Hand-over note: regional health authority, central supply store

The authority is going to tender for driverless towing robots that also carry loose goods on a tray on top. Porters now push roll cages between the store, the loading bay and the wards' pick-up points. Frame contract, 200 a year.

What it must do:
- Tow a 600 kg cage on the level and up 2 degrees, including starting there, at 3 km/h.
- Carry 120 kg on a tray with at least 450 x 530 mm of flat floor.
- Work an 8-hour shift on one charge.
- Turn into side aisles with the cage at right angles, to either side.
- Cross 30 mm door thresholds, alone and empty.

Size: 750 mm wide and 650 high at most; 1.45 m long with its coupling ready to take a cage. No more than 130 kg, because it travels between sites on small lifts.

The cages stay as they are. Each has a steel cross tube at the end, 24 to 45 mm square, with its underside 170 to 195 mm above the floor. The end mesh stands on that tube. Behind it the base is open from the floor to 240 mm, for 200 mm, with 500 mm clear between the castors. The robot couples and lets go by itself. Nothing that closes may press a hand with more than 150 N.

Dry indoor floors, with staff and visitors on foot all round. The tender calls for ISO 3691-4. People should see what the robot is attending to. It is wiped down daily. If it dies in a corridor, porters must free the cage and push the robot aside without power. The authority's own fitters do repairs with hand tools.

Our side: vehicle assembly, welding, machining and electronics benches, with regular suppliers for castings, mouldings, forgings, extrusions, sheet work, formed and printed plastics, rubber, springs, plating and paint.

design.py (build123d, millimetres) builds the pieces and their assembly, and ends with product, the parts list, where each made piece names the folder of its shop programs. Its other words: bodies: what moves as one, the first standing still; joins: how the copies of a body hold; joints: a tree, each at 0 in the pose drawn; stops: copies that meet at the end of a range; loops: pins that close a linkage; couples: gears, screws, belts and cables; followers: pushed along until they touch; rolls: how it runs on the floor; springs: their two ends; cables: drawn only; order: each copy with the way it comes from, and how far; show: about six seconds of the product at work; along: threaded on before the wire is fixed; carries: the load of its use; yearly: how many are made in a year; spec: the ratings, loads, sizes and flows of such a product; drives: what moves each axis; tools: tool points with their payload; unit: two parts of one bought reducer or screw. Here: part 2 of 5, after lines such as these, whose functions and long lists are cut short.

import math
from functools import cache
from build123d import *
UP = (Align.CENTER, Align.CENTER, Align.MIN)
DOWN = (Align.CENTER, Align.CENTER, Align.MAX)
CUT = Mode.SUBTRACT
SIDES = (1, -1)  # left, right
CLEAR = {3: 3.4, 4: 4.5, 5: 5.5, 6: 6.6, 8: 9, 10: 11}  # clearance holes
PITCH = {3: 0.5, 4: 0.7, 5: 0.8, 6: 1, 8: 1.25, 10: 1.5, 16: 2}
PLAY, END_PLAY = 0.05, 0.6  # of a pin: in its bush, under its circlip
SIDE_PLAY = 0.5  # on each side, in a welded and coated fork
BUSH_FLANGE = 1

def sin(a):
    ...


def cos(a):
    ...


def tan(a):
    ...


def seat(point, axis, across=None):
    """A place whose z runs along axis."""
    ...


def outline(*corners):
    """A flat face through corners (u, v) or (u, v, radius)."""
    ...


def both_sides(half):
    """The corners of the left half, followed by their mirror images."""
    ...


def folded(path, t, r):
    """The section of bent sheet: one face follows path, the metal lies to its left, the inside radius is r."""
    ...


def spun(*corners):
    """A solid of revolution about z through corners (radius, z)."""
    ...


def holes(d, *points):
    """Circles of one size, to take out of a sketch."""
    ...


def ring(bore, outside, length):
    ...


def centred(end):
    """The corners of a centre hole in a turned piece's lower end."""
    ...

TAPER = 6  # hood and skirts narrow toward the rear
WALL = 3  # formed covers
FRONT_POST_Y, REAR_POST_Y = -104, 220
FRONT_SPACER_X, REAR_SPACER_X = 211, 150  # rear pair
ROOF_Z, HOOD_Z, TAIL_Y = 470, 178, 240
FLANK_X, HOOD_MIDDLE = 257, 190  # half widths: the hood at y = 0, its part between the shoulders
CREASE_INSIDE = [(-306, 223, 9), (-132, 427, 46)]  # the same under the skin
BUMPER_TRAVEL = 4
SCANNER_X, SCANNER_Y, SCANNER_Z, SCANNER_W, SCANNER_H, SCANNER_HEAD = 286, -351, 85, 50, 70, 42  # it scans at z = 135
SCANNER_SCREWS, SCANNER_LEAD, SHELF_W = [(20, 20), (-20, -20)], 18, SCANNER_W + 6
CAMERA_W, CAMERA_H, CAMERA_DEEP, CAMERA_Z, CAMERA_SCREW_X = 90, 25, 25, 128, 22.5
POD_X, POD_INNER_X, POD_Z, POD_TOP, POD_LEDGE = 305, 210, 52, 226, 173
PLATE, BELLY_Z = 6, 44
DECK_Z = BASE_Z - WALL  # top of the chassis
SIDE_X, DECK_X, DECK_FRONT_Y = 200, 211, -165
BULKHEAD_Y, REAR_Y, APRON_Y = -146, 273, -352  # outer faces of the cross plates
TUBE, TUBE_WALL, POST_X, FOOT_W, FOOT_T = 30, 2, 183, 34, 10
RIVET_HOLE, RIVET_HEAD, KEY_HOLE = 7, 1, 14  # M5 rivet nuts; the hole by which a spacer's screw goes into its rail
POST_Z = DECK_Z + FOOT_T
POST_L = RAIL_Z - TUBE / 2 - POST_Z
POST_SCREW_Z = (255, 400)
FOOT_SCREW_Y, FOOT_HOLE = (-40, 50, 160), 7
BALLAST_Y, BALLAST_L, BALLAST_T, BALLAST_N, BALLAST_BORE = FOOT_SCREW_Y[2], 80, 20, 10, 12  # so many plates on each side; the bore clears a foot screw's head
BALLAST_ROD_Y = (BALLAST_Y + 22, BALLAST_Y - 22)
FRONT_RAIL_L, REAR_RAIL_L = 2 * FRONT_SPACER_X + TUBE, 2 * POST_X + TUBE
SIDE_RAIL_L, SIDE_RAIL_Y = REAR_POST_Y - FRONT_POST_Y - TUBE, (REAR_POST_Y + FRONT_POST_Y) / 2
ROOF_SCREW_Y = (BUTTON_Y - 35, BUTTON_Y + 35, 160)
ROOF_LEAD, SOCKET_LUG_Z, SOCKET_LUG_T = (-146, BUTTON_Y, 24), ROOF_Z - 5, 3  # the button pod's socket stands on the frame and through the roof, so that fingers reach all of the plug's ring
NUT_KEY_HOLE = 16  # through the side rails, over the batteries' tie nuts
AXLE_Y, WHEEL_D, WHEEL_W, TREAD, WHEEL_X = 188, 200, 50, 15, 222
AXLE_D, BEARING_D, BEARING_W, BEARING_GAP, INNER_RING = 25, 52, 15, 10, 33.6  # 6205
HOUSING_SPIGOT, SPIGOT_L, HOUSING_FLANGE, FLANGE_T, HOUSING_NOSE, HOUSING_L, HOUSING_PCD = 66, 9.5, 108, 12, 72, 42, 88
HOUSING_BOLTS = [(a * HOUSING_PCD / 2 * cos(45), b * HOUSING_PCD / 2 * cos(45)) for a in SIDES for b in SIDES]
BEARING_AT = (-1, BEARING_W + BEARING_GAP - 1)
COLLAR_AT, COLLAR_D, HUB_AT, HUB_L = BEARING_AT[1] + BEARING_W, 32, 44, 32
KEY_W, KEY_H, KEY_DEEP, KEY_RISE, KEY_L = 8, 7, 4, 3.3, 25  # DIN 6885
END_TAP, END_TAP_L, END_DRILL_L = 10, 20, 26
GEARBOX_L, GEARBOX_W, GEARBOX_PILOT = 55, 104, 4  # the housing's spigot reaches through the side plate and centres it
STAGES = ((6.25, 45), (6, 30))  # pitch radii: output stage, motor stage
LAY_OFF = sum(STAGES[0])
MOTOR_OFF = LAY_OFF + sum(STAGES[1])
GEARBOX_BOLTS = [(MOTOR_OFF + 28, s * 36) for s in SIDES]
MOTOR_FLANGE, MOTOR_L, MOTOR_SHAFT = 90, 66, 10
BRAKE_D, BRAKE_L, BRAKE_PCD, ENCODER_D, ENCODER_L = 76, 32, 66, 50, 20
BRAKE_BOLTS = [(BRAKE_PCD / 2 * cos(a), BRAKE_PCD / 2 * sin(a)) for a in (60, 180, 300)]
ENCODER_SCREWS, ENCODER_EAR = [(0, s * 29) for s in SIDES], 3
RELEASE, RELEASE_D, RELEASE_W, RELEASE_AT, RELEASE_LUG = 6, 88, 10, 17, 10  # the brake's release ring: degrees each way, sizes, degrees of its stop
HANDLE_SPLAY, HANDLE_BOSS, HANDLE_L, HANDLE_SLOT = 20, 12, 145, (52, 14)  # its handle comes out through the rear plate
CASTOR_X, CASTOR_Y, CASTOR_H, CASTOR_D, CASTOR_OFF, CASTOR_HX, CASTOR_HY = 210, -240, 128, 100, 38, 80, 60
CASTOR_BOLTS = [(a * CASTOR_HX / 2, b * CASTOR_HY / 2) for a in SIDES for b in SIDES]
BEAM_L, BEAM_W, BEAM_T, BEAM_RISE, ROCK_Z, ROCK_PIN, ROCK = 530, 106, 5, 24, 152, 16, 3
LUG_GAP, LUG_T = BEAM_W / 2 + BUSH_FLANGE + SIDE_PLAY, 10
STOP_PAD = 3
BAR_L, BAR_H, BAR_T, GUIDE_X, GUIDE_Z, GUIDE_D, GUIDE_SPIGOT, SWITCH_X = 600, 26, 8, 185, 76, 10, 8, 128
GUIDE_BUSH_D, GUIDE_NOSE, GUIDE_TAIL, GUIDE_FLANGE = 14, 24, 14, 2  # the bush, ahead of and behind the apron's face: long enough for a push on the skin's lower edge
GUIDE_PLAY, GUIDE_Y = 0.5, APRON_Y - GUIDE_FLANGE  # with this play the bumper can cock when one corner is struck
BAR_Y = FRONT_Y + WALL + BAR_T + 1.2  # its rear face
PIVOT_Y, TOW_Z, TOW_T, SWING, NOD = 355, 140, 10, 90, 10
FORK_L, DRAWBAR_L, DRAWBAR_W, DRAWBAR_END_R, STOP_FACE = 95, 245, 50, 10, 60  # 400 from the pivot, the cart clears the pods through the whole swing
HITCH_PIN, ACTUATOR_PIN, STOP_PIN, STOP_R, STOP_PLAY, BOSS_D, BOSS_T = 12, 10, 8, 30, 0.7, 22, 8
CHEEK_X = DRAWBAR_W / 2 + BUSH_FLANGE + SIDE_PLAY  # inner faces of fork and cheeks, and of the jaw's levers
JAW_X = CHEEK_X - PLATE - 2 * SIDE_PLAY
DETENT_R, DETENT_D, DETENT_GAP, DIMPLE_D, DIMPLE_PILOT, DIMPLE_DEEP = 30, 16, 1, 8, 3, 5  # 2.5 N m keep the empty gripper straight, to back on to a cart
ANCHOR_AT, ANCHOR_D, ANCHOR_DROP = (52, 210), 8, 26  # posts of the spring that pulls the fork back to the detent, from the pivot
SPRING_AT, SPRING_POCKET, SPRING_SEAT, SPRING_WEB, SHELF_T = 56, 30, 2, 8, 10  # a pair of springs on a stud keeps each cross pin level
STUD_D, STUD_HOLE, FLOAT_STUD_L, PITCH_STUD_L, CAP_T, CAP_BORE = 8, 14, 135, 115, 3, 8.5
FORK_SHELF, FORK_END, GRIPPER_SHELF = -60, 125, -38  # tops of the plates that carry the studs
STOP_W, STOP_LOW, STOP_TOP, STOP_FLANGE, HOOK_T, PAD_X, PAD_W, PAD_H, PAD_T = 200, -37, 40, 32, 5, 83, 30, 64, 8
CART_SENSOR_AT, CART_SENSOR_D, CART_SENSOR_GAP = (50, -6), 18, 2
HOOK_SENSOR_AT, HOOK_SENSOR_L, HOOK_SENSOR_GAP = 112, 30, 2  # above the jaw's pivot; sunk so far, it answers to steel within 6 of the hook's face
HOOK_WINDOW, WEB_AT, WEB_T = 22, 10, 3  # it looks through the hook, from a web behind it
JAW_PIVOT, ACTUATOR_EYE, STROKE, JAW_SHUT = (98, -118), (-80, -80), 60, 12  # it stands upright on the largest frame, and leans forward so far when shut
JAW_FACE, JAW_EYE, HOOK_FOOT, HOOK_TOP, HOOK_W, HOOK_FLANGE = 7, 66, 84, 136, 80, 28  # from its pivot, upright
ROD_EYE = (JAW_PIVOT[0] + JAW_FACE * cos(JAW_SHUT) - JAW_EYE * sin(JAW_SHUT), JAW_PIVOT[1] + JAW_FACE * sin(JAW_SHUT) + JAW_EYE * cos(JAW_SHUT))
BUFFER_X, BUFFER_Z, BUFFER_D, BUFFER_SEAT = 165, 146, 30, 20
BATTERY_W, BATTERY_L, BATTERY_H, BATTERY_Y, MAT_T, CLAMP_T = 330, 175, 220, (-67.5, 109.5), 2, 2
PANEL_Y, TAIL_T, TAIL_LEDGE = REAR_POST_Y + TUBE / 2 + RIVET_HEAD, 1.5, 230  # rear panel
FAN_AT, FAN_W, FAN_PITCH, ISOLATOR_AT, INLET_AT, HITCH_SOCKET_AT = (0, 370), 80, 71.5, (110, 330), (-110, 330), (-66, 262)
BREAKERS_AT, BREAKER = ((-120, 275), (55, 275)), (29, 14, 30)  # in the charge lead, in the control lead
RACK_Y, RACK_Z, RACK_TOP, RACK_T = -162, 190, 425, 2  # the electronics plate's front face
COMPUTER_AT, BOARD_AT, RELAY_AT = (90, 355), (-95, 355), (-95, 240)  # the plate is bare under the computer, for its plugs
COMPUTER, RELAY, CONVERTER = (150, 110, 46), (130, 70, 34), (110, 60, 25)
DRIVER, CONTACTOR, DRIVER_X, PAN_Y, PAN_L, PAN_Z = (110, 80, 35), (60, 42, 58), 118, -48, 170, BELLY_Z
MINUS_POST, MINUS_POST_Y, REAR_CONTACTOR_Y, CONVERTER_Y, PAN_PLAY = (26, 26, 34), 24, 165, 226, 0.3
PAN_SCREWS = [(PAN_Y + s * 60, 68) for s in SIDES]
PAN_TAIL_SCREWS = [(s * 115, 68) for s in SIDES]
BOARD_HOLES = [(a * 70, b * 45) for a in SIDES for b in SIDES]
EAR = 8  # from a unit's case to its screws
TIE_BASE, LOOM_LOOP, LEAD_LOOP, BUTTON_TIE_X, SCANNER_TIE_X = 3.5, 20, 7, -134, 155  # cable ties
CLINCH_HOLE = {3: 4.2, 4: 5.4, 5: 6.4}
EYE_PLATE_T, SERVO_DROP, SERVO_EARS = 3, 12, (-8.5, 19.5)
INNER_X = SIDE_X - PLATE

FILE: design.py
# ---------------------------------------------------------------- upper frame weldment

def tube(length):
    with BuildPart(mode=Mode.PRIVATE) as bar:
        with BuildSketch():
            RectangleRounded(TUBE, TUBE, 2 * TUBE_WALL)
            RectangleRounded(TUBE - 2 * TUBE_WALL, TUBE - 2 * TUBE_WALL, TUBE_WALL, mode=CUT)
        extrude(amount=length / 2, both=True)
    return bar.part


def make_post():
    """Two rivet nuts in one wall take the electronics plate or the rear panel."""
    with BuildPart() as post:
        add(tube(POST_L))
        with Locations(*[seat((0, 0, z - POST_Z - POST_L / 2), (0, 1, 0)) for z in POST_SCREW_Z]):
            Cylinder(RIVET_HOLE / 2, TUBE, align=UP, mode=CUT)
    return post.part


def make_side_rail():
    with BuildPart() as rail:
        add(tube(SIDE_RAIL_L))
        with Locations(*[seat((0, 0, y - SIDE_RAIL_Y), (0, 1, 0)) for y in ROOF_SCREW_Y]):
            Cylinder(RIVET_HOLE / 2, TUBE, align=UP, mode=CUT)
        with Locations(*[seat((0, 0, y - SIDE_RAIL_Y), (0, 1, 0)) for y in BATTERY_Y]):
            Cylinder(NUT_KEY_HOLE / 2, 2 * TUBE, mode=CUT)
    return rail.part


def make_socket_lug():
    """Its leg is welded to the right side rail; drawn about the socket."""
    root, half = TUBE / 2 - POST_X - ROOF_LEAD[0], 16
    with BuildPart() as lug:
        with BuildSketch(Plane.XZ):
            add(folded([(half, 0), (root, 0), (root, -20)], SOCKET_LUG_T, SOCKET_LUG_T))
        extrude(amount=half, both=True)
        fillet(lug.edges().filter_by(Axis.Z).group_by(Axis.X)[-1], 12)
        Hole(16.2 / 2)
    return lug.part


def cross_rail(length, spacer_x):
    with BuildPart() as rail:
        add(tube(length))
        with Locations(*[seat((0, 0, s * spacer_x), (0, 1, 0)) for s in SIDES]):
            Cylinder(CLEAR[8] / 2, TUBE, align=UP, mode=CUT)
            Cylinder(KEY_HOLE / 2, TUBE, align=DOWN, mode=CUT)
    return rail.part


def make_front_rail():
    return cross_rail(FRONT_RAIL_L, FRONT_SPACER_X)


def make_rear_rail():
    return cross_rail(REAR_RAIL_L, REAR_SPACER_X)


def make_foot_bar():
    with BuildPart() as bar:
        with BuildSketch():
            with Locations((0, SIDE_RAIL_Y)):
                RectangleRounded(FOOT_W, SIDE_RAIL_L + 2 * TUBE + 20, 5)
            add(holes(FOOT_HOLE, *[(0, y) for y in FOOT_SCREW_Y]), mode=CUT)
            add(holes(6, *[(0, y) for y in (*BATTERY_Y, *BALLAST_ROD_Y)]), mode=CUT)
            add(holes(10, (0, FRONT_POST_Y), (0, REAR_POST_Y)), mode=CUT)  # vents for the posts
        extrude(amount=FOOT_T)
    return bar.part


# ---------------------------------------------------------------- axles and the hitch pivot, which share one bearing unit

CLIP_GROOVE = (BEARING_AT[0] - 1.3, BEARING_AT[0], 23.9)  # DIN 471, 25 x 1.2
BORE_GROOVE = (BEARING_AT[0] - 2.15, BEARING_AT[0], 55)  # DIN 472, 52 x 2
SEAT_D, SLIP_D = AXLE_D + 0.01, AXLE_D - 0.02  # k6 in the bearings; hub and gearbox slide on
SHAFT_END = HUB_AT + HUB_L - 0.5
AXLE_END, PIVOT_END = -PLATE - GEARBOX_L + 3, -TOW_T + 1
AXLE_KEYS, PIVOT_KEYS = (HUB_AT + HUB_L / 2, -PLATE - GEARBOX_L / 2), (HUB_AT + HUB_L / 2,)
HOUSING_OUT = [(HOUSING_SPIGOT / 2 - 0.525, -SPIGOT_L), (HOUSING_SPIGOT / 2 - 0.025, 0.5 - SPIGOT_L), (HOUSING_SPIGOT / 2 - 0.025, 0), (HOUSING_FLANGE / 2 - 0.5, 0), (HOUSING_FLANGE / 2, 0.5),
               (HOUSING_FLANGE / 2, FLANGE_T - 1), (HOUSING_FLANGE / 2 - 1, FLANGE_T), (HOUSING_NOSE / 2, FLANGE_T), (HOUSING_NOSE / 2, HOUSING_L - 1), (HOUSING_NOSE / 2 - 1, HOUSING_L)]
HOUSING_IN = [(BEARING_D / 2 + 0.6, -SPIGOT_L), (BEARING_D / 2, 0.6 - SPIGOT_L), (BEARING_D / 2, COLLAR_AT), (23, COLLAR_AT), (23, HOUSING_L)]


def make_bearing_housing():
    with BuildPart() as housing:
        add(spun(*HOUSING_OUT, *reversed(HOUSING_IN)))
        with Locations((0, 0, BORE_GROOVE[0])):
            Cylinder(BORE_GROOVE[2] / 2, BORE_GROOVE[1] - BORE_GROOVE[0], align=UP, mode=CUT)
        with Locations(*HOUSING_BOLTS):
            Hole(CLEAR[8] / 2)
    return housing.part


def make_pivot_housing():
    """A bearing housing with a hardened face, and in it the dimple for the drawbar's detent."""
    rim, pilot = DIMPLE_D / 2, DIMPLE_PILOT / 2
    with BuildPart() as housing:
        add(make_bearing_housing())
        with Locations((DETENT_R, 0, HOUSING_L)):
            add(spun((0, 0), (rim, 0), (pilot, pilot - rim), (pilot, pilot / tan(59) - DIMPLE_DEEP), (0, -DIMPLE_DEEP)), mode=CUT)
    return housing.part


def shaft_line(end):
    """From the inner end over the bearing seats and the collar to the hub's seat."""
    r, slip = AXLE_D / 2, SLIP_D / 2
    return [(r - 1, end), (slip, end + 1), (slip, CLIP_GROOVE[0]), (SEAT_D / 2, CLIP_GROOVE[1]), (SEAT_D / 2, COLLAR_AT), (COLLAR_D / 2, COLLAR_AT), (COLLAR_D / 2, HUB_AT),
            (slip, HUB_AT), (slip, SHAFT_END - 1), (r - 1, SHAFT_END)]


def shaft(end, keys):
    with BuildPart() as bar:
        add(spun(*centred(end), *shaft_line(end), (0, SHAFT_END)))
        with Locations((0, 0, CLIP_GROOVE[0])):
            add(ring(CLIP_GROOVE[2], COLLAR_D, CLIP_GROOVE[1] - CLIP_GROOVE[0]), mode=CUT)
        with BuildSketch(Plane.YZ.offset(AXLE_D / 2 - KEY_DEEP)):
            with Locations(*[(0, z) for z in keys]):
                SlotOverall(KEY_L, KEY_W, rotation=90)
        extrude(amount=KEY_H, mode=CUT)
        core = (END_TAP - PITCH[END_TAP]) / 2
        with Locations((0, 0, SHAFT_END)):
            add(spun((0, 0), (END_TAP / 2, 0), (END_TAP / 2, -END_TAP_L), (core, -END_TAP_L), (core, -END_DRILL_L), (0, -END_DRILL_L - core / tan(70))), mode=CUT)
    return bar.part


def make_axle():
    return shaft(AXLE_END, AXLE_KEYS)


def make_pivot_shaft():
    return shaft(PIVOT_END, PIVOT_KEYS)


INNER_SPACER, OUTER_SPACER, END_CAP = (AXLE_D + 0.2, 32, BEARING_GAP), (46, BEARING_D - 0.2, BEARING_GAP), (CLEAR[END_TAP], 36, 4)


def make_inner_spacer():
    return ring(*INNER_SPACER)


def make_outer_spacer():
    return ring(*OUTER_SPACER)


def make_end_cap():
    with BuildPart() as cap:
        with BuildSketch():
            Circle(END_CAP[1] / 2)
            Circle(END_CAP[0] / 2, mode=CUT)
        extrude(amount=END_CAP[2])
    return cap.part


def keyed_bore():
    """The bore and keyway of a hub on the 25 mm shaft."""
    with BuildSketch(mode=Mode.PRIVATE) as bore:
        Circle(AXLE_D / 2)
        Rectangle(AXLE_D / 2 + KEY_RISE, KEY_W, align=(Align.MIN, Align.CENTER))
    return bore.sketch


# ---------------------------------------------------------------- pins, castor beam, bumper bar

CLIPS = {10: (9.6, 1), 12: (11.5, 1), 16: (15.2, 1), 25: (23.9, 1.2)}  # DIN 471: groove, thickness
ROCK_GRIP, CHEEK_GRIP, JAW_GRIP = 2 * (LUG_GAP + LUG_T), 2 * (CHEEK_X + PLATE), 2 * (JAW_X + PLATE)
PIN_HEAD, PIN_TAIL = 3, 4


def pin_line(d, grip):
    """From the tip to the head; the head bears at z = 0."""
    r, tip = (d - PLAY) / 2, -grip - PIN_TAIL
    return [(r - 1, tip), (r, tip + 1), (r, 0), (d / 2 + 2, 0), (d / 2 + 2, PIN_HEAD - 0.5), (d / 2 + 1.5, PIN_HEAD)]


def pin_groove(d, grip):
    return -grip - END_PLAY - CLIPS[d][1] - 0.05, -grip - END_PLAY + 0.05, CLIPS[d][0]


def headed_pin(d, grip):
    low, high, groove = pin_groove(d, grip)
    with BuildPart() as pin:
        add(spun(*centred(-grip - PIN_TAIL), *pin_line(d, grip), (0, PIN_HEAD)))
        with Locations((0, 0, low)):
            add(ring(groove, 2 * d, high - low), mode=CUT)
    return pin.part


def make_rocker_pin():
    return headed_pin(ROCK_PIN, ROCK_GRIP)


def make_hitch_pin():
    return headed_pin(HITCH_PIN, CHEEK_GRIP)


def make_actuator_pin():
    return headed_pin(ACTUATOR_PIN, CHEEK_GRIP)


def make_rod_pin():
    return headed_pin(ACTUATOR_PIN, JAW_GRIP)


def make_castor_beam():
    """A channel that rocks about its origin, so that both drive wheels stay on the floor."""
    low, half = CASTOR_H - ROCK_Z, BEAM_W / 2
    with BuildPart() as beam:
        with BuildSketch(Plane.YZ):
            add(folded([(-half, BEAM_RISE + 2), (-half, low), (half, low), (half, BEAM_RISE + 2)], BEAM_T, 1.5 * BEAM_T))
        extrude(amount=BEAM_L / 2, both=True)
        with BuildSketch(Plane.XZ):
            add(outline(*both_sides([(BEAM_L / 2, low), (BEAM_L / 2, 1, 4), (CASTOR_X - 10, 1, 60), (100, BEAM_RISE, 60)])))
            Circle(ROCK_PIN / 2 + 1, mode=CUT)
        extrude(amount=BEAM_W, both=True, mode=Mode.INTERSECT)
        with Locations(*[(s * CASTOR_X + x, y) for s in SIDES for x, y in CASTOR_BOLTS]):
            Hole(CLEAR[8] / 2)
    return beam.part


def make_stop_pad():
    with BuildPart() as pad:
        with BuildSketch():
            RectangleRounded(24, 70, 3)
        extrude(amount=-STOP_PAD)
    return pad.part


def make_bumper_bar():
    with BuildPart() as bar:
        with BuildSketch():
            RectangleRounded(BAR_L, BAR_H, 4)
            add(holes(GUIDE_SPIGOT, *[(s * GUIDE_X, 0) for s in SIDES]), mode=CUT)
        extrude(amount=BAR_T)
    return bar.part


GUIDE_SLEEVE_L = 9  # round the bush's rear end, so that a pull on the bumper goes into the apron
GUIDE_GRIP = APRON_Y + PLATE + GUIDE_SLEEVE_L - BAR_Y  # from the bar to the clip
GUIDE_STEP, GUIDE_R = APRON_Y - GUIDE_NOSE - BAR_Y - BUMPER_TRAVEL, (GUIDE_D - GUIDE_PLAY) / 2
GUIDE_LINE = [(GUIDE_R - 1, -GUIDE_GRIP - PIN_TAIL), (GUIDE_R, 1 - GUIDE_GRIP - PIN_TAIL), (GUIDE_R, -GUIDE_STEP), (GUIDE_BUSH_D / 2, -GUIDE_STEP),
              (GUIDE_BUSH_D / 2, 0), ((GUIDE_SPIGOT + 0.04) / 2, 0), ((GUIDE_SPIGOT + 0.04) / 2, BAR_T - 0.7), (GUIDE_SPIGOT / 2 - 0.3, BAR_T - 0.2)]
BUSH_LINE = [(GUIDE_BUSH_D / 2 - 0.8, -GUIDE_TAIL), (GUIDE_BUSH_D / 2 + 0.04, 0.8 - GUIDE_TAIL), (GUIDE_BUSH_D / 2 + 0.04, 0), (GUIDE_BUSH_D / 2 + 3, 0), (GUIDE_BUSH_D / 2 + 3, GUIDE_FLANGE),
             (GUIDE_BUSH_D / 2, GUIDE_FLANGE), (GUIDE_BUSH_D / 2, GUIDE_NOSE - 0.5), (GUIDE_BUSH_D / 2 - 0.5, GUIDE_NOSE)]
GUIDE_GROOVE = (-GUIDE_GRIP - 1.1, -GUIDE_GRIP, 8)  # DIN 6799
BUMPER_SPRING = dict(wire=1.6, outer=18, active_coils=8, free_length=45, fitted_length=GUIDE_Y - BAR_Y)


def make_bumper_pin():
    """Pressed into the bar; its collar meets the bush as the bar meets its stops, and its clip ends the way out on the sleeve."""
    with BuildPart() as pin:
        add(spun(*centred(GUIDE_LINE[0][1]), *GUIDE_LINE, (0, GUIDE_LINE[-1][1])))
        with Locations((0, 0, GUIDE_GROOVE[0])):
            add(ring(GUIDE_GROOVE[2], 2 * GUIDE_D, GUIDE_GROOVE[1] - GUIDE_GROOVE[0]), mode=CUT)
    return pin.part


def make_guide_bush():
    """Pressed into the apron; its nose reaches forward inside the spring."""
    with BuildPart() as bush:
        add(spun((GUIDE_D / 2, -GUIDE_TAIL), *BUSH_LINE, (GUIDE_D / 2, GUIDE_NOSE)))
    return bush.part


def coil(sizes):
    return ring(sizes["outer"] - 2 * sizes["wire"], sizes["outer"], sizes["fitted_length"])


def make_bumper_spring():
    return coil(BUMPER_SPRING)


# ---------------------------------------------------------------- towing attachment

UPPER_SPRING = dict(wire=2.5, outer=22, active_coils=7, free_length=50, fitted_length=38)
LOWER_SPRING = dict(wire=2.5, outer=22, active_coils=6, free_length=48, fitted_length=SPRING_SEAT - GRIPPER_SHELF - SPRING_WEB / 2)  # it also carries the gripper's overhang
FLOAT_SPRING = dict(wire=3.5, outer=25.5, active_coils=9, free_length=78, fitted_length=SPRING_SEAT - FORK_SHELF - SPRING_WEB / 2)  # it carries drawbar and gripper
SWING_SPRING = dict(wire=3.5, outer=36, active_coils=16, free_length=118, fitted_length=ANCHOR_AT[1] - ANCHOR_AT[0] - ANCHOR_D)
FLOAT_SEAT, PITCH_SEAT = (spring["outer"] + 1.5 for spring in (FLOAT_SPRING, LOWER_SPRING))
HUB_LINE = both_sides([(CHEEK_X, -CHEEK_X, 12), (CHEEK_X, DETENT_R + DETENT_D, 3)])
CAP_LINE = [(7.5, -4), (8.3, -3), (8.3, 0), (12, 0), (12, CAP_T)]


def make_hitch_hub():
    with BuildPart() as hub:
        with BuildSketch():
            add(outline(*HUB_LINE))
            add(keyed_bore().rotate(Axis.Z, 90), mode=CUT)
            add(holes(DETENT_D, (0, DETENT_R)), mode=CUT)
        extrude(amount=HUB_L / 2, both=True)
    return hub.part


def stop_slot(toward):
    """The arc in which a stop pin runs, about a cross pin at the origin."""
    turn = NOD - math.degrees(STOP_PLAY / STOP_R)
    with BuildSketch(mode=Mode.PRIVATE) as slot:
        SlotArc(CenterArc((0, 0), STOP_R, toward - turn, 2 * turn, mode=Mode.PRIVATE), STOP_PIN + 2 * STOP_PLAY)
    return slot.sketch


def make_fork_plate():
    """Drawn about the drawbar's front pin; its tail meets the swing buffer."""
    front, low, half = -FORK_L - 12, FORK_SHELF - SHELF_T, HUB_L / 2
    with BuildPart() as plate:
        with BuildSketch():
            add(outline((front, -half + 3), (-32, -half + 3, 20), (8, low, 10), (FORK_END, low, 3), (FORK_END, FORK_SHELF + 6, 4), (90, -38, 30), (48, half + 4, 14), (-12, half + 4, 40), (-44, half - 3, 40), (front, half - 3)))
            add(holes(HITCH_PIN, (0, 0)), mode=CUT)
            add(stop_slot(0), mode=CUT)
        extrude(amount=PLATE)
    return plate.part


def spring_shelf(seat_d, length, *studs):
    """A plate between two sides, with a spring's seat round its stud."""
    with BuildPart() as plate:
        with Locations((0, -20, 0)):
            Box(2 * CHEEK_X, length + 20, SHELF_T, align=(Align.CENTER, Align.MIN, Align.MAX))
        Cylinder(seat_d / 2, 2 * SPRING_SEAT, mode=CUT)
        with Locations(*[(0, y) for y in (0, *studs)]):
            Hole(STUD_D / 2)
    return plate.part


def make_fork_base():
    return spring_shelf(FLOAT_SEAT, FORK_END - SPRING_AT, ANCHOR_AT[1] - FORK_L - SPRING_AT)


def make_spring_plate():
    return spring_shelf(PITCH_SEAT, 20)


def from_ends(along):
    """Two places on the drawbar, so far in from its pins."""
    return [s * (DRAWBAR_L / 2 - along) for s in SIDES]


def make_drawbar():
    """Drawn about its middle."""
    with BuildPart() as bar:
        with BuildSketch(Plane.YZ):
            RectangleRounded(DRAWBAR_L + HUB_L, HUB_L, DRAWBAR_END_R)
            add(holes(HITCH_PIN + 2, *[(y, 0) for y in from_ends(0)]), mode=CUT)
            add(holes(STOP_PIN, *[(y, 0) for y in from_ends(STOP_R)]), mode=CUT)
        extrude(amount=DRAWBAR_W / 2, both=True)
        with Locations(*[seat((0, y, s * SPRING_WEB / 2), (0, 0, s)) for y in from_ends(SPRING_AT) for s in SIDES]):
            Cylinder(SPRING_POCKET / 2, HUB_L, align=UP, mode=CUT)
            Cylinder(STUD_HOLE / 2, HUB_L, mode=CUT)
    return bar.part


def make_spring_cap():
    """Centres an upper spring under its nut."""
    with BuildPart() as cap:
        add(spun((CAP_BORE / 2, CAP_LINE[0][1]), *CAP_LINE, (CAP_BORE / 2, CAP_T)))
    return cap.part


def make_cheek():
    """One side of the gripper, drawn about the drawbar's rear pin; behind the back stop it lies under the cart's frame."""
    wall, roof, (u, w), (eye_u, eye_w) = STOP_FACE - PAD_T - HOOK_T, STOP_TOP - HOOK_T, JAW_PIVOT, ACTUATOR_EYE
    with BuildPart() as cheek:
        with BuildSketch():
            add(outline((eye_u - 17, eye_w - 15, 14), (u - 10, w - 17, 40), (u + 17, w - 17, 16), (u + 17, w + 12, 16), (66, -76, 30), (wall, STOP_LOW - 8, 10), (wall, roof - 7), (wall - 7, roof), (22, roof),
                        (4, 20, 20), (-48, 20, 14), (-80, GRIPPER_SHELF + 4, 20), (eye_u - 17, eye_w + 12, 14)))
            add(holes(HITCH_PIN, (0, 0), JAW_PIVOT), mode=CUT)
            add(holes(ACTUATOR_PIN, ACTUATOR_EYE), mode=CUT)
            add(stop_slot(180), mode=CUT)
            add(outline((-48, -84, 8), (62, -108, 8), (24, -30, 10), (-14, -30, 10)), mode=CUT)
        extrude(amount=PLATE)
    return cheek.part


def make_back_stop():
    """Its two pads stand far apart, and keep the cart square to the drawbar. Origin on the face under the pads, level with the pins."""
    with BuildPart() as stop:
        with BuildSketch(Plane.YZ):
            add(folded([(0, STOP_LOW), (0, STOP_TOP), (-STOP_FLANGE, STOP_TOP)], HOOK_T, HOOK_T))
        extrude(amount=STOP_W / 2, both=True)
        with Locations(seat((CART_SENSOR_AT[0], 0, CART_SENSOR_AT[1]), (0, 1, 0))):
            Cylinder(CART_SENSOR_D / 2 + 0.25, 4 * HOOK_T, mode=CUT)
    return stop.part


def make_eye_boss():
    """Welded inside a cheek or a lever, to place the actuator's eye."""
    with BuildPart() as boss:
        with BuildSketch():
            Circle(BOSS_D / 2)
            Circle(ACTUATOR_PIN / 2, mode=CUT)
        extrude(amount=BOSS_T)
    return boss.part


def make_upper_spring():
    return coil(UPPER_SPRING)


def make_lower_spring():
    return coil(LOWER_SPRING)


def make_float_spring():
    return coil(FLOAT_SPRING)


def make_swing_spring():
    return coil(SWING_SPRING)


def make_jaw_lever():
    """Drawn upright, about its pivot."""
    wall, roof = JAW_FACE + HOOK_T, HOOK_TOP - HOOK_T
    with BuildPart() as lever:
        with BuildSketch():
            add(outline((-15, -15, 14), (16, -15, 14), (36, JAW_EYE + 10, 60), (JAW_FACE + HOOK_FLANGE - 3, roof), (wall + 7, roof), (wall, roof - 7), (wall, HOOK_FOOT - 3, 2), (JAW_FACE - 15, HOOK_FOOT - 3, 12)))
            add(holes(HITCH_PIN, (0, 0)), mode=CUT)
            add(holes(ACTUATOR_PIN, (JAW_FACE, JAW_EYE)), mode=CUT)
        extrude(amount=PLATE)
    return lever.part

def make_jaw_hook():
    """The face that comes up behind the cart's frame; its bend is the nose. Origin under that face, level with the jaw's pivot."""
    with BuildPart() as hook:
        with BuildSketch(Plane.YZ):
            add(folded([(HOOK_FLANGE, HOOK_TOP), (0, HOOK_TOP), (0, HOOK_FOOT)], HOOK_T, HOOK_T))
        extrude(amount=HOOK_W / 2, both=True)
        with Locations(seat((0, 0, HOOK_SENSOR_AT), (0, 1, 0))):
            Cylinder(HOOK_WINDOW / 2, 2 * HOOK_T, mode=CUT)
    return hook.part


def make_sensor_web():
    """Welded between the jaw's levers; the hook sensor is clamped in it by two nuts."""
    with BuildPart() as web:
        with BuildSketch():
            Rectangle(2 * JAW_X, 32)
            Circle(CART_SENSOR_D / 2 + 0.25, mode=CUT)
        extrude(amount=WEB_T)
    return web.part


def make_jaw_pad():
    with BuildPart() as pad:
        with BuildSketch():
            RectangleRounded(PAD_W, PAD_H, 3)
        extrude(amount=PAD_T)
    return pad.part


# ---------------------------------------------------------------- carriers for batteries and electrics

def ears(unit, at=(0, 0), turned=False):
    """The two screws of a cased unit."""
    reach = unit[0] / 2 + EAR
    return [(at[0], at[1] + s * reach) if turned else (at[0] + s * reach, at[1]) for s in SIDES]


RACK_NUTS = [*ears(COMPUTER, COMPUTER_AT), *ears(RELAY, RELAY_AT)]
PAN_NUTS = [*[p for s in SIDES for p in ears(DRIVER, (s * DRIVER_X, 0), True)], *ears(CONTACTOR, turned=True),
            *[p for part, y in ((MINUS_POST, MINUS_POST_Y), (CONTACTOR, REAR_CONTACTOR_Y), (CONVERTER, CONVERTER_Y)) for p in ears(part, (0, y - PAN_Y))]]
BOARD_POSTS = [(BOARD_AT[0] + x, BOARD_AT[1] + y) for x, y in BOARD_HOLES]
FAN_SCREWS = [(FAN_AT[0] + a * FAN_PITCH / 2, FAN_AT[1] + b * FAN_PITCH / 2) for a in SIDES for b in SIDES]
ISOLATOR_SCREWS = [(ISOLATOR_AT[0] + s * 22, ISOLATOR_AT[1] + s * 22) for s in SIDES]


def make_battery_mat():
    with BuildPart() as mat:
        with BuildSketch():
            RectangleRounded(BATTERY_W - 4, BATTERY_L - 4, 8)
            with Locations(*[(s * 75, 0) for s in SIDES]):
                RectangleRounded(105, 100, 20, mode=CUT)
        extrude(amount=MAT_T)
    return mat.part


def make_battery_clamp():
    with BuildPart() as clamp:
        with BuildSketch(Plane.YZ):
            add(folded([(-20, 16), (-20, 0), (20, 0), (20, 16)], CLAMP_T, CLAMP_T))
        extrude(amount=POST_X + 12, both=True)
        with Locations(*[(s * POST_X, 0) for s in SIDES]):
            Hole(CLEAR[6] / 2)
    return clamp.part


def make_ballast_plate():
    """Stacked on a foot bar between battery and hood, to give the drive wheels grip."""
    with BuildPart() as plate:
        with BuildSketch():
            RectangleRounded(TUBE, BALLAST_L, 3)
            add(holes(CLEAR[6], *[(0, y - BALLAST_Y) for y in BALLAST_ROD_Y]), mode=CUT)
            Circle(BALLAST_BORE / 2, mode=CUT)
        extrude(amount=BALLAST_T)
    return plate.part


def make_electronics_plate():
    """Stands ahead of the batteries; its flanges lie on the front posts. Origin on the floor under its front face."""
    half, reach = POST_X + TUBE / 2 + RIVET_HEAD + RACK_T, FRONT_POST_Y - RACK_Y
    with BuildPart() as plate:
        with BuildSketch(Plane.XY.offset(RACK_Z)):
            add(folded([(-half, reach + 11), (-half, 0), (half, 0), (half, reach + 11)], RACK_T, RACK_T))
        extrude(amount=RACK_TOP - RACK_Z)
        with BuildSketch(Plane.XZ):
            add(holes(CLINCH_HOLE[4], *RACK_NUTS))
            add(holes(CLINCH_HOLE[3], *BOARD_POSTS))
            with Locations((0, RACK_TOP - 25)):
                SlotOverall(30, 18, rotation=90)
        extrude(amount=-RACK_T, mode=CUT)
        with Locations(*[seat((0, reach, z), (1, 0, 0)) for z in POST_SCREW_Z]):
            Cylinder(CLEAR[5] / 2, 3 * half, mode=CUT)
    return plate.part


def make_drive_pan():
    """Closes the belly under the drives, and carries the motor drivers, the contactors, the converter and the minus post."""
    half, tail = INNER_X - PAN_PLAY, REAR_Y - PLATE - PAN_PLAY - PAN_Y
    with BuildPart() as pan:
        with BuildSketch(Plane.XZ):
            add(folded([(-half, 32), (-half, 0), (half, 0), (half, 32)], RACK_T, RACK_T))
        extrude(amount=PAN_L / 2, both=True)
        with BuildSketch():
            add(outline(*both_sides([(INNER_X - 8, 0), (INNER_X - 8, tail - 8, 5)])))
        extrude(amount=RACK_T)
        with BuildSketch(Plane.YZ):
            add(folded([(tail - 10, 0), (tail, 0), (tail, 32)], RACK_T, RACK_T))
        extrude(amount=PAN_TAIL_SCREWS[0][0] + 12, both=True)
        with BuildSketch():
            add(holes(CLINCH_HOLE[4], *PAN_NUTS))
            with Locations(*[(s * 50, 0) for s in SIDES]):  # air comes in here
                with GridLocations(1, 14, 1, 9):
                    SlotOverall(34, 6)
        extrude(amount=RACK_T, mode=CUT)
        with Locations(*[seat((0, y - PAN_Y, z - PAN_Z), (1, 0, 0)) for y, z in PAN_SCREWS]):
            Cylinder(CLINCH_HOLE[5] / 2, 3 * INNER_X, mode=CUT)
        with Locations(*[seat((x, tail, z - PAN_Z), (0, 1, 0)) for x, z in PAN_TAIL_SCREWS]):
            Cylinder(CLINCH_HOLE[5] / 2, 3 * RACK_T, mode=CUT)
    return pan.part


def make_rear_panel():
    """Closes the hood's tail and steps out between the pods. Origin on the floor under its inner face."""
    wide, ledge, top = FLANK_X - PANEL_Y * tan(TAPER) - 2, REAR_Y + PLATE - PANEL_Y, ROOF_Z - WALL - 1.5
    with BuildPart() as panel:
        with BuildSketch(Plane.YZ):
            add(folded([(0, TAIL_LEDGE + 20), (0, TAIL_LEDGE), (ledge - TAIL_T, TAIL_LEDGE), (ledge - TAIL_T, DECK_Z + 1)], TAIL_T, TAIL_T))
        extrude(amount=POD_INNER_X - 1, both=True)
        with BuildSketch(Plane.XZ):
            add(outline(*both_sides([(wide, TAIL_LEDGE + 8, 2), (wide, CREASE_INSIDE[1][1] - 1, 6), (wide - 26, top, 12)])))
        extrude(amount=-TAIL_T)
        with BuildSketch(Plane.XZ):
            add(holes(CLEAR[6], *[(s * POST_X, z) for s in SIDES for z in POST_SCREW_Z]))
            add(holes(CLEAR[4], *FAN_SCREWS, *ISOLATOR_SCREWS))
            add(holes(20.2, INLET_AT, ISOLATOR_AT))
            add(holes(16.2, HITCH_SOCKET_AT))
            add(holes(12.2, *BREAKERS_AT))
            for k in range(-3, 4):  # the fan's outlet
                with Locations((FAN_AT[0], FAN_AT[1] + 10 * k)):
                    SlotOverall(2 * round(math.sqrt(38 ** 2 - (10 * k) ** 2)), 6)
        extrude(amount=-TAIL_T, mode=CUT)
    return panel.part


# ---------------------------------------------------------------- bought: standard parts

@cache
def cap_screw(d, length):
    head, key = {3: (5.5, 2.5), 4: (7, 3), 5: (8.5, 4), 6: (10, 5), 8: (13, 6), 10: (16, 8)}[d]
    with BuildPart() as screw:
        add(spun((0, -length), (d / 2 - 0.4, -length), (d / 2, 0.4 - length), (d / 2, 0), (head / 2, 0), (head / 2, 0.9 * d), (head / 2 - 0.1 * d, d), (0, d)))
        with BuildSketch(Plane.XY.offset(d)):
            RegularPolygon(key / 2, 6, major_radius=False)
        extrude(amount=-0.55 * d, mode=CUT)
    return screw.part


@cache
def button_screw(d, length):
    head, high, key = {2.2: (4, 1.6, 1.3), 3: (5.7, 1.65, 2), 4: (7.6, 2.2, 2.5), 5: (9.5, 2.75, 3), 6: (10.5, 3.3, 4)}[d]
    with BuildPart() as screw:
        add(spun((0, -length), (d / 2 - 0.4, -length), (d / 2, 0.4 - length), (d / 2, 0), (head / 2, 0), (head / 2, 0.2 * high), (0.38 * head, 0.7 * high), (0.22 * head, high), (0, high)))
        with BuildSketch(Plane.XY.offset(high)):
            RegularPolygon(key / 2, 6, major_radius=False)
        extrude(amount=-0.6 * high, mode=CUT)
    return screw.part


@cache
def nut(d, flats, high):
    with BuildPart() as part:
        with BuildSketch():
            RegularPolygon(flats / 2, 6, major_radius=False)
            Circle(d / 2, mode=CUT)
        extrude(amount=high)
    return part.part


@cache
def lock_nut(d):
    flats, high, overall = {4: (7, 3.2, 5), 6: (10, 5.2, 7), 8: (13, 6.8, 9.2)}[d]
    with BuildPart() as part:
        add(nut(d, flats, high))
        add(spun((d / 2, high), (0.47 * flats, high), (0.4 * flats, overall), (d / 2, overall)))
    return part.part


@cache
def stud(d, length):
    with BuildPart() as part:
        Cylinder(d / 2, length, align=DOWN)
    return part.part


@cache
def dowel(d, length):
    with BuildPart() as part:
        Cylinder(d / 2, length, align=UP)
    return part.part


@cache
def clinch_nut(d):
    r = {4: 3.95, 5: 4.35}[d]
    return spun((d / 2, -0.9), (CLINCH_HOLE[d] / 2, -0.9), (CLINCH_HOLE[d] / 2, 0), (r, 0), (r, 2), (d / 2, 2))


def make_rivet_nut():
    """As sold; the bulge that setting raises behind the wall is left off"""
    with BuildPart() as nut:
        add(spun((2.5, -12), (3.1, -12), (RIVET_HOLE / 2, -11.6), (RIVET_HOLE / 2, 0), (5, 0), (5, RIVET_HEAD), (2.8, RIVET_HEAD), (2.8, -6.5), (2.5, -6.5)))
    return nut.part


def make_tube_plug():
    inside = TUBE - 2 * TUBE_WALL + 0.04  # it grips by ribs, drawn as a tight fit
    with BuildPart() as plug:
        with BuildSketch():
            RectangleRounded(TUBE, TUBE, 2 * TUBE_WALL)
        extrude(amount=2)
        with BuildSketch():
            RectangleRounded(inside, inside, TUBE_WALL)
            RectangleRounded(inside - 4, inside - 4, 1, mode=CUT)
        extrude(amount=-7)
    return plug.part


def make_spring_pin():
    with BuildPart() as pin:
        add(ring(STOP_PIN - 3, STOP_PIN, CHEEK_GRIP))
        Box(STOP_PIN, 0.6, CHEEK_GRIP, align=(Align.MIN, Align.CENTER, Align.MIN), mode=CUT)
    return pin.part


def make_insert():
    return spun((2, 0), (2, -6), (2.5, -6), (2.5, 0))


@cache
def flanged_bush(bore, length):
    """Dry-running plastic bush; the flange lies on z = 0."""
    r = bore / 2
    return spun((r, BUSH_FLANGE - length), (r + 1, BUSH_FLANGE - length), (r + 1, 0), (r + 4, 0), (r + 4, BUSH_FLANGE), (r, BUSH_FLANGE))


@cache
def circlip(inner, outer, t, mouth=0.15):
    with BuildPart() as clip:
        add(ring(inner, outer, t))
        Box(outer, mouth * inner, 2 * t, align=(Align.MIN, Align.CENTER, Align.CENTER), mode=CUT)
    return clip.part


def shaft_clip(d):
    groove, t = CLIPS[d]
    return circlip(groove, groove + 3 + 0.16 * d, t)


def make_key():
    with BuildPart() as key:
        with BuildSketch():
            SlotOverall(KEY_L, KEY_W)
        extrude(amount=KEY_H)
    return key.part


def make_inner_ring():
    return ring(AXLE_D, INNER_RING, BEARING_W)


def make_outer_ring():
    return spun((INNER_RING / 2 + 0.1, 0.3), (22, 0.3), (22, 0), (BEARING_D / 2, 0), (BEARING_D / 2, BEARING_W), (22, BEARING_W), (22, BEARING_W - 0.3), (INNER_RING / 2 + 0.1, BEARING_W - 0.3))


def make_buffer():
    with BuildPart() as buffer:
        Cylinder(BUFFER_D / 2, BUFFER_D, align=UP)
        fillet(buffer.edges().group_by(Axis.Z)[-1], 2)
        Cylinder(8 / 2, 20, align=DOWN)
    return buffer.part


def make_spring_anchor():
    """Screwed up into a plate; the spring's hook lies in its groove."""
    r = ANCHOR_D / 2
    with BuildPart() as anchor:
        add(spun((0, SHELF_T - 1), (r, SHELF_T - 1), (r, 2 - ANCHOR_DROP), (r - 1.3, 1 - ANCHOR_DROP), (r - 1.3, -1 - ANCHOR_DROP), (r, -2 - ANCHOR_DROP), (r, -5 - ANCHOR_DROP), (0, -5 - ANCHOR_DROP)))
        with BuildSketch():
            RegularPolygon(13 / 2, 6, major_radius=False)
        extrude(amount=-5)
    return anchor.part


@cache
def cable_tie(loop):
    """Pulled up, on its stick-on base; the leads run along x."""
    with BuildPart() as tie:
        Box(19, 19, TIE_BASE - 0.5, align=UP)
        with Locations(seat((-2, 0, TIE_BASE + loop / 2), (1, 0, 0))):
            add(ring(loop, loop + 2.4, 4))
    return tie.part


DETENT_L, DETENT_BALL, DETENT_STROKE = 33, 10, 3.5
DETENT_PRESSED = DETENT_BALL / 2 * (1 / sin(45) - 1) - DIMPLE_D / 2 + DETENT_STROKE - DETENT_GAP  # the ball, when it lies in the dimple


def make_detent_body():
    r, ball = DETENT_D / 2, DETENT_BALL / 2
    with BuildPart() as body:
        add(spun((0, -DETENT_L), (r - 1.3, -DETENT_L), (r, 1.3 - DETENT_L), (r, -1.3), (r - 1.3, 0), (ball - 0.05, 0), (ball - 0.05, -0.6), (ball + 0.05, -0.6), (ball + 0.05, -20), (0, -20)))
        with BuildSketch(Plane.XY.offset(-DETENT_L)):
            RegularPolygon(4, 6, major_radius=False)
        extrude(amount=6.4, mode=CUT)
    return body.part


def make_detent_ball():
    with BuildPart() as ball:
        with Locations((0, 0, DETENT_STROKE - DETENT_BALL / 2)):
            Sphere(DETENT_BALL / 2)
    return ball.part


# ---------------------------------------------------------------- bought: wheels and drives

def make_wheel_centre():
    inner, rim = WHEEL_X - SIDE_X, WHEEL_D / 2 - TREAD
    web = HUB_AT + 9
    with BuildPart() as centre:
        add(spun((0, HUB_AT), (24, HUB_AT), (24, web, 4), (rim - 8, web, 5), (rim - 7, inner), (rim, inner), (rim, inner + WHEEL_W), (rim - 7, inner + WHEEL_W), (rim - 8, web + 10, 4), (24, web + 10, 4), (24, HUB_AT + HUB_L), (0, HUB_AT + HUB_L)))
        with PolarLocations(51, 6):
            Hole(15)
        extrude(keyed_bore(), 2 * WHEEL_W, mode=CUT)
    return centre.part


def make_tyre():
    inner, r = WHEEL_X - SIDE_X, WHEEL_D / 2
    return spun((r - TREAD, inner), (r, inner, 6), (r, inner + WHEEL_W, 6), (r - TREAD, inner + WHEEL_W))


GEAR_ROOM, OUTPUT_GEAR_AT, MOTOR_GEAR_AT = (-51, -17), (-35, -18), (-49, -37)  # from the gearbox's face


def make_gearbox_case():
    with BuildPart() as case:
        with BuildSketch():
            with Locations((MOTOR_OFF / 2 - 2, 0)):
                RectangleRounded(MOTOR_OFF + GEARBOX_W - 4, GEARBOX_W, 16)
        extrude(amount=-GEARBOX_L)
        with BuildSketch(Plane.XY.offset(GEAR_ROOM[0])):
            with Locations((MOTOR_OFF / 2 - 2, 0)):
                RectangleRounded(MOTOR_OFF + GEARBOX_W - 12, GEARBOX_W - 8, 12)
        extrude(amount=GEAR_ROOM[1] - GEAR_ROOM[0], mode=CUT)
        Cylinder(19.03, GEARBOX_L, align=DOWN, mode=CUT)
        Cylinder(HOUSING_SPIGOT / 2, GEARBOX_PILOT, align=DOWN, mode=CUT)
        with Locations((LAY_OFF, 0, -8)):
            Cylinder(5.03, GEARBOX_L - 9, align=DOWN, mode=CUT)
        with Locations((MOTOR_OFF, 0, -GEARBOX_L)):
            Cylinder(10, 10, align=UP, mode=CUT)
        with Locations(*HOUSING_BOLTS, *GEARBOX_BOLTS):
            Cylinder(8 / 2, 15, align=DOWN, mode=CUT)
    return case.part


def make_output_gear():
    """Hollow shaft and last wheel; the teeth are drawn as their pitch circle"""
    with BuildPart() as gear:
        with Locations((0, 0, -0.5)):
            Cylinder(19, GEARBOX_L - 1, align=DOWN)
        with Locations((0, 0, GEAR_ROOM[0] + 0.05)):  # thrust collar
            Cylinder(21, GEAR_ROOM[1] - GEAR_ROOM[0] - 0.1, align=UP)
        with Locations((0, 0, OUTPUT_GEAR_AT[0])):
            Cylinder(STAGES[0][1] - 0.1, OUTPUT_GEAR_AT[1] - OUTPUT_GEAR_AT[0], align=UP)
        extrude(keyed_bore(), -GEARBOX_L, mode=CUT)
        Cone(AXLE_D / 2 - 0.5, AXLE_D / 2 + 1.5, 2, align=DOWN, mode=CUT)
    return gear.part


def make_layshaft():
    (pinion, _), (_, wheel) = STAGES
    low, high = MOTOR_GEAR_AT
    return spun((0, -53.9), (5, -53.9), (5, low), (wheel - 0.1, low), (wheel - 0.1, high), (pinion - 0.1, high), (pinion - 0.1, GEAR_ROOM[1] - 0.1), (5, GEAR_ROOM[1] - 0.1), (5, -8.1), (0, -8.1))


def make_motor_housing():
    with BuildPart() as housing:
        with BuildSketch():
            RectangleRounded(MOTOR_FLANGE, MOTOR_FLANGE, 8)
        extrude(amount=-9)
        Cylinder(41, MOTOR_L, align=DOWN)
        with Locations(*[(0, 0, -16 - 8 * k) for k in range(6)]):
            Cylinder(44, 3, align=DOWN)
        with GridLocations(73.5, 73.5, 2, 2):
            Cylinder(6.5, 17, align=DOWN)
        with Locations((45, 0, -MOTOR_L / 2 - 4)):  # socket for the windings and the Hall sensors
            Box(16, 26, 26)
        with Locations((0, 0, -6)):
            Cylinder(37, MOTOR_L - 17, align=DOWN, mode=CUT)
        Cylinder(6.03, MOTOR_L, align=DOWN, mode=CUT)
        with Locations(*[(x, y, -MOTOR_L) for x, y in BRAKE_BOLTS]):
            Cylinder(4 / 2, 10, align=UP, mode=CUT)
    return housing.part


def make_motor_stator():
    with BuildPart() as stator:
        with BuildSketch(Plane.XY.offset(-11)):
            Circle(37)
            Circle(21.5, mode=CUT)
            with PolarLocations(27, 12):
                Rectangle(12, 4, mode=CUT)
        extrude(amount=-39)
    return stator.part


def make_motor_rotor():
    """Pinion, magnet drum and the tail shaft for brake and encoder."""
    nose, tail, r = GEARBOX_L + MOTOR_GEAR_AT[1], -MOTOR_L - BRAKE_L - ENCODER_L + 6, MOTOR_SHAFT / 2
    return spun((0, nose), (STAGES[1][0] - 0.1, nose), (STAGES[1][0] - 0.1, 1), (6, 1), (6, -6.1), (9, -6.1), (9, -11), (21, -11), (21, -50), (9, -50), (9, 11.1 - MOTOR_L), (6, 11.1 - MOTOR_L), (6, 1 - MOTOR_L),
                (r, 1 - MOTOR_L), (r, tail), (0, tail))


def release_lug(turn, play=0):
    """A sector of the release ring, so many degrees wide."""
    with BuildPart(mode=Mode.PRIVATE) as lug:
        with BuildSketch(Plane.XZ.rotated((0, 0, -turn / 2))):
            with Locations((BRAKE_D / 2 + 1, RELEASE_AT)):
                Rectangle(5 + play, RELEASE_W / 2 + play)
        revolve(axis=Axis.Z, revolution_arc=turn)
    return lug.part


def make_brake_coil():
    """Magnet body, armature plate, the three sleeves, and the lug that stops the release ring."""
    with BuildPart() as brake:
        add(spun((9.5, 5.6), (BRAKE_D / 2 - 0.5, 5.6), (BRAKE_D / 2 - 0.5, 9.5), (BRAKE_D / 2 - 3, 9.5), (BRAKE_D / 2 - 3, 10), (BRAKE_D / 2, 10), (BRAKE_D / 2, BRAKE_L - 1), (BRAKE_D / 2 - 1, BRAKE_L), (9.5, BRAKE_L)))
        add(release_lug(RELEASE_LUG))
        with Locations(*BRAKE_BOLTS):
            Cylinder(3.5, 6, align=UP)
            Hole(4.3 / 2)
        with Locations(*[(x, y, BRAKE_L) for x, y in ENCODER_SCREWS]):
            Cylinder(3 / 2, 8, align=DOWN, mode=CUT)
    return brake.part


HANDLE_WAY = Vector(-cos(HANDLE_SPLAY), 0, -sin(HANDLE_SPLAY))
HANDLE_SEAT = Vector(-RELEASE_D / 2, 0, RELEASE_AT) + HANDLE_WAY * HANDLE_BOSS


def make_release_ring():
    """Turned either way it lifts the armature, and latches there; its ball ramps are left off"""
    with BuildPart() as collar:
        with Locations((0, 0, RELEASE_AT)):
            Cylinder(RELEASE_D / 2, RELEASE_W)
        with Locations(seat(HANDLE_SEAT, HANDLE_WAY)):
            Cylinder(5.5, HANDLE_BOSS + 3, align=DOWN)
            Cylinder(6 / 2, HANDLE_BOSS, align=DOWN, mode=CUT)
        Cylinder(BRAKE_D / 2 + 0.05, BRAKE_L, align=UP, mode=CUT)
        add(release_lug(RELEASE_LUG + 2 * RELEASE, 0.2), mode=CUT)
    return collar.part


def make_release_handle():
    with BuildPart() as handle:
        add(spun((0, -10), (3, -10), (3, 0), (4, 0), (4, HANDLE_L), (0, HANDLE_L)))
        with Locations((0, 0, HANDLE_L)):
            Sphere(10)
    return handle.part


def make_brake_disc():
    return spun((MOTOR_SHAFT / 2, 0.1), (28.5, 0.1), (28.5, 5.5), (9, 5.5), (9, 14), (MOTOR_SHAFT / 2, 14))


def make_encoder_case():
    """Its pilot sits in the brake's bore."""
    with BuildPart() as case:
        with BuildSketch():
            SlotCenterToCenter(2 * ENCODER_SCREWS[0][1], 9, rotation=90)
            add(holes(CLEAR[3], *ENCODER_SCREWS), mode=CUT)
            Circle(6, mode=CUT)
        extrude(amount=ENCODER_EAR)
        add(spun((6, -2), (9, -2), (9.47, -1.5), (9.47, 0), (ENCODER_D / 2, 0), (ENCODER_D / 2, ENCODER_L, 2), (0, ENCODER_L), (0, ENCODER_L - 2), (ENCODER_D / 2 - 2, ENCODER_L - 2), (ENCODER_D / 2 - 2, 3), (6, 3)))
        with Locations((ENCODER_D / 2 + 3, 0, ENCODER_L / 2)):
            Box(9, 16, 8)
    return case.part


def make_encoder_disc():
    return spun((MOTOR_SHAFT / 2, 3.5), (8, 3.5), (8, 8), (21, 8), (21, 9), (8, 9), (8, 13), (MOTOR_SHAFT / 2, 13))


CASTOR_W, CASTOR_PL, CASTOR_PW, CASTOR_PT, CASTOR_HOLE = 32, 100, 85, 3, 9  # tread; top plate and its holes
CASTOR_HUB, CASTOR_AXLE, CASTOR_T, CASTOR_RACE, CASTOR_RH = 44, 10, 2.5, 64, 10  # hub, axle bolt, fork sheet, swivel bearing


def make_castor_plate():
    with BuildPart() as plate:
        with Locations((0, 0, -CASTOR_PT / 2)):
            Box(CASTOR_PL, CASTOR_PW, CASTOR_PT)
        fillet(plate.edges().filter_by(Axis.Z), 2.5 * CASTOR_PT)
        with GridLocations(CASTOR_HX, CASTOR_HY, 2, 2):
            Hole(CASTOR_HOLE / 2)
        with Locations((0, 0, -CASTOR_PT)):  # upper ball race
            Cone(0.36 * CASTOR_RACE, 0.46 * CASTOR_RACE, 0.45 * CASTOR_RH, rotation=(180, 0, 0), align=UP)
        floor = CASTOR_PT + CASTOR_RH + CASTOR_T
        with Locations((0, 0, -floor / 2 - 0.2)):  # king pin, riveted under the fork
            Cylinder(CASTOR_AXLE / 2 + 1, floor + 0.4 - CASTOR_PT)
        with Locations((0, 0, -floor - 0.2)):
            Cone(0.8 * CASTOR_AXLE + 1, 0.6 * CASTOR_AXLE, 0.3 * CASTOR_AXLE, rotation=(180, 0, 0), align=UP)
        Cylinder(0.8 * CASTOR_AXLE, CASTOR_PT, mode=CUT)  # the pin's head lies sunk in the plate
    return plate.part


def make_castor_fork():
    top, axle = -CASTOR_PT - CASTOR_RH, CASTOR_D / 2 - CASTOR_H
    with BuildPart() as fork:
        with BuildSketch(Plane.YZ):  # bent sheet: a crown and two legs
            with Locations((0, top - CASTOR_H)):
                RectangleRounded(CASTOR_HUB + 2 * CASTOR_T, 2 * CASTOR_H, 2.5 * CASTOR_T)
                RectangleRounded(CASTOR_HUB, 2 * CASTOR_H - 2 * CASTOR_T, 1.5 * CASTOR_T, mode=CUT)
        extrude(amount=2 * CASTOR_D, both=True)
        with BuildSketch(Plane.XZ):  # outline from the side
            with Locations((-CASTOR_OFF, axle)):
                Circle(1.3 * CASTOR_AXLE)
            with Locations((0, top - CASTOR_RH / 2)):
                Rectangle(CASTOR_RACE, CASTOR_RH)
            make_hull()
        extrude(amount=CASTOR_D, both=True, mode=Mode.INTERSECT)
        with Locations((0, 0, top)):  # lower ball race
            Cone(CASTOR_RACE / 2, 0.46 * CASTOR_RACE, 0.5 * CASTOR_RH, align=UP)
        with Locations((0, 0, top)):
            Cylinder(CASTOR_AXLE / 2 + 1.1, 3 * CASTOR_RH, mode=CUT)
        with Locations(Location((-CASTOR_OFF, 0, axle), (90, 0, 0))):
            Cylinder(CASTOR_AXLE / 2, CASTOR_HUB + 2 * CASTOR_T + 1.6 * CASTOR_AXLE)
        for side in (-1, 1):  # bolt head and nut
            with BuildSketch(Plane((-CASTOR_OFF, side * (CASTOR_HUB / 2 + CASTOR_T), axle), (1, 0, 0), (0, side, 0))):
                RegularPolygon(0.8 * CASTOR_AXLE, 6, major_radius=False)
            extrude(amount=0.65 * CASTOR_AXLE)
    return fork.part


def make_castor_wheel():
    with BuildPart() as wheel:
        with Locations(Location((-CASTOR_OFF, 0, CASTOR_D / 2 - CASTOR_H), (90, 0, 0))):
            Cylinder(CASTOR_D / 2, CASTOR_W)
        fillet(wheel.edges().filter_by(GeomType.CIRCLE), 0.16 * CASTOR_W)
        for side in (-1, 1):
            with Locations(Location((-CASTOR_OFF, side * CASTOR_W / 2, CASTOR_D / 2 - CASTOR_H), (90, 0, 0))):
                Cylinder(0.38 * CASTOR_D, 0.06 * CASTOR_W, mode=CUT)  # the rim lies in from the tread
                Cylinder(0.33 * CASTOR_D, 0.6 * CASTOR_W, mode=CUT)
        with Locations(Location((-CASTOR_OFF, 0, CASTOR_D / 2 - CASTOR_H), (90, 0, 0))):
            Cylinder(0.9 * CASTOR_AXLE + 2, CASTOR_HUB - 0.4)
            Cylinder(CASTOR_AXLE / 2 + 0.1, 2 * CASTOR_HUB, mode=CUT)
    return wheel.part


ACTUATOR_L, ROD_L = math.dist(ACTUATOR_EYE, ROD_EYE), 2 * STROKE  # between its pins, run in
ROD_END = JAW_X - BOSS_T - SIDE_PLAY


def make_actuator_case():
    """Drawn about its fixed pin; the motor lies beside the tube, and a key in the socket ahead of it winds the screw by hand."""
    end = 18 - ACTUATOR_L
    with BuildPart() as case:
        with BuildSketch(Plane.XY.offset(-14)):
            with Locations((0, -18)):
                SlotCenterToCenter(36, 42, rotation=90)
        extrude(amount=-28)
        fillet(case.edges().group_by(Axis.Z)[-1], 3)
        with Locations((0, 0, -20)):
            Cylinder(15, -end - 20, align=DOWN)
        with Locations((0, -36, -20)):
            Cylinder(18, 84, align=DOWN)
        with BuildSketch(Plane.YZ):
            add(outline((-10, -15), (10, -15), (10, 10, 9), (-10, 10, 9)))
            Circle(ACTUATOR_PIN / 2, mode=CUT)
        extrude(amount=CHEEK_X - BOSS_T - SIDE_PLAY, both=True)
        with BuildSketch(Plane.XY.offset(-14)):
            with Locations((0, -36)):
                RegularPolygon(3, 6, major_radius=False)
        extrude(amount=-8, mode=CUT)
        with Locations((0, 0, end)):
            Cylinder(10.05, ROD_L - 16, align=UP, mode=CUT)
    return case.part


def make_actuator_rod():
    with BuildPart() as rod:
        add(spun((0, -11), (ROD_END - 2, -11), (ROD_END, -9), (ROD_END, 12), (10, 13), (10, ROD_L), (0, ROD_L)))
        with Locations(seat((0, 0, 0), (1, 0, 0))):
            Cylinder(ACTUATOR_PIN / 2, 30, mode=CUT)
    return rod.part


def make_cart_sensor():
    """Its face is the origin."""
    return spun((0, -50), (4, -50), (4, -42), (CART_SENSOR_D / 2, -42), (CART_SENSOR_D / 2, 0, 0.5), (0, 0))


def make_hook_sensor():
    """Its face is the origin."""
    return spun((0, -HOOK_SENSOR_L), (CART_SENSOR_D / 2, -HOOK_SENSOR_L, 1), (CART_SENSOR_D / 2, 0, 0.5), (0, 0))


def make_servo_case():
    """Drawn about its shaft; the ears bear at z = 0."""
    middle = sum(SERVO_EARS) / 2
    with BuildPart() as case:
        with Locations((middle, 0, 4)):
            Box(22.5, 12, 22.5, align=DOWN)
        with Locations((middle, 0, 0)):
            Box(32.5, 12, 2, align=DOWN)
        Cylinder(5.7, 8, align=UP)
        with Locations((0, 0, 8)):
            Cylinder(2.45, 4, align=DOWN, mode=CUT)
        with Locations(*[(x, 0) for x in SERVO_EARS]):
            Hole(1.2)
    return case.part


def make_servo_output():
    return spun((0, 4.1), (2.4, 4.1), (2.4, 8.2), (4, 8.2), (4, SERVO_DROP + 1), (0, SERVO_DROP + 1))


# ---------------------------------------------------------------- bought: sensors, switches and electrics

def make_scanner():
    with BuildPart() as scanner:
        with BuildSketch():
            RectangleRounded(SCANNER_W, SCANNER_W, 4)
        extrude(amount=SCANNER_H / 2)
        r = SCANNER_HEAD / 2
        add(spun((0, 0), (r + 2.5, 0), (r + 2.5, 40), (r, 42), (r - 1, SCANNER_H - 6), (r, SCANNER_H - 6), (r, SCANNER_H, 1.5), (0, SCANNER_H)))
        with Locations(*SCANNER_SCREWS):
            Cylinder(3 / 2, 8, align=UP, mode=CUT)
    return scanner.part


def make_depth_camera():
    with BuildPart() as camera:
        with BuildSketch():
            RectangleRounded(CAMERA_W, CAMERA_H, 10)
        extrude(amount=CAMERA_DEEP)
        with BuildSketch(Plane.XY.offset(CAMERA_DEEP)):
            RectangleRounded(CAMERA_W - 4, CAMERA_H - 4, 8)
        extrude(amount=-2, mode=CUT)
        with Locations(*[(s * CAMERA_SCREW_X, 0) for s in SIDES]):
            Cylinder(3 / 2, 6, align=UP, mode=CUT)
    return camera.part


CAMERA_LENSES = (-35, -16, 15, 31)


def make_camera_front():
    with BuildPart() as front:
        with BuildSketch():
            RectangleRounded(CAMERA_W - 4, CAMERA_H - 4, 8)
            add(holes(10, *[(x, 0) for x in CAMERA_LENSES]), mode=CUT)
        extrude(amount=2)
    return front.part


def make_camera_lens():
    return spun((0, 0), (5, 0), (5, 1.6), (3, 1.6), (2.5, 1), (0, 1.4))


def make_nose_camera():
    with BuildPart() as camera:
        Box(16, 16, 7, align=DOWN)
        add(spun((0, 0), (6, 0), (6, 5), (3.5, 5), (3, 4), (0, 4.6)))
    return camera.part


def make_dome_sensor():
    return spun((0, 0), (11, 0), (11, 2), (4.5, 2), (4.5, 8, 1), (0, 8))


SPEAKER_D, SPEAKER_H, SPEAKER_RIM, SPEAKER_RIM_H = 40, 5.5, 2.6, 0.7
SPEAKER_TRAY, SPEAKER_FLOOR, SPEAKER_CUP, SPEAKER_VENT = 3, 32.6, 17, 3.5
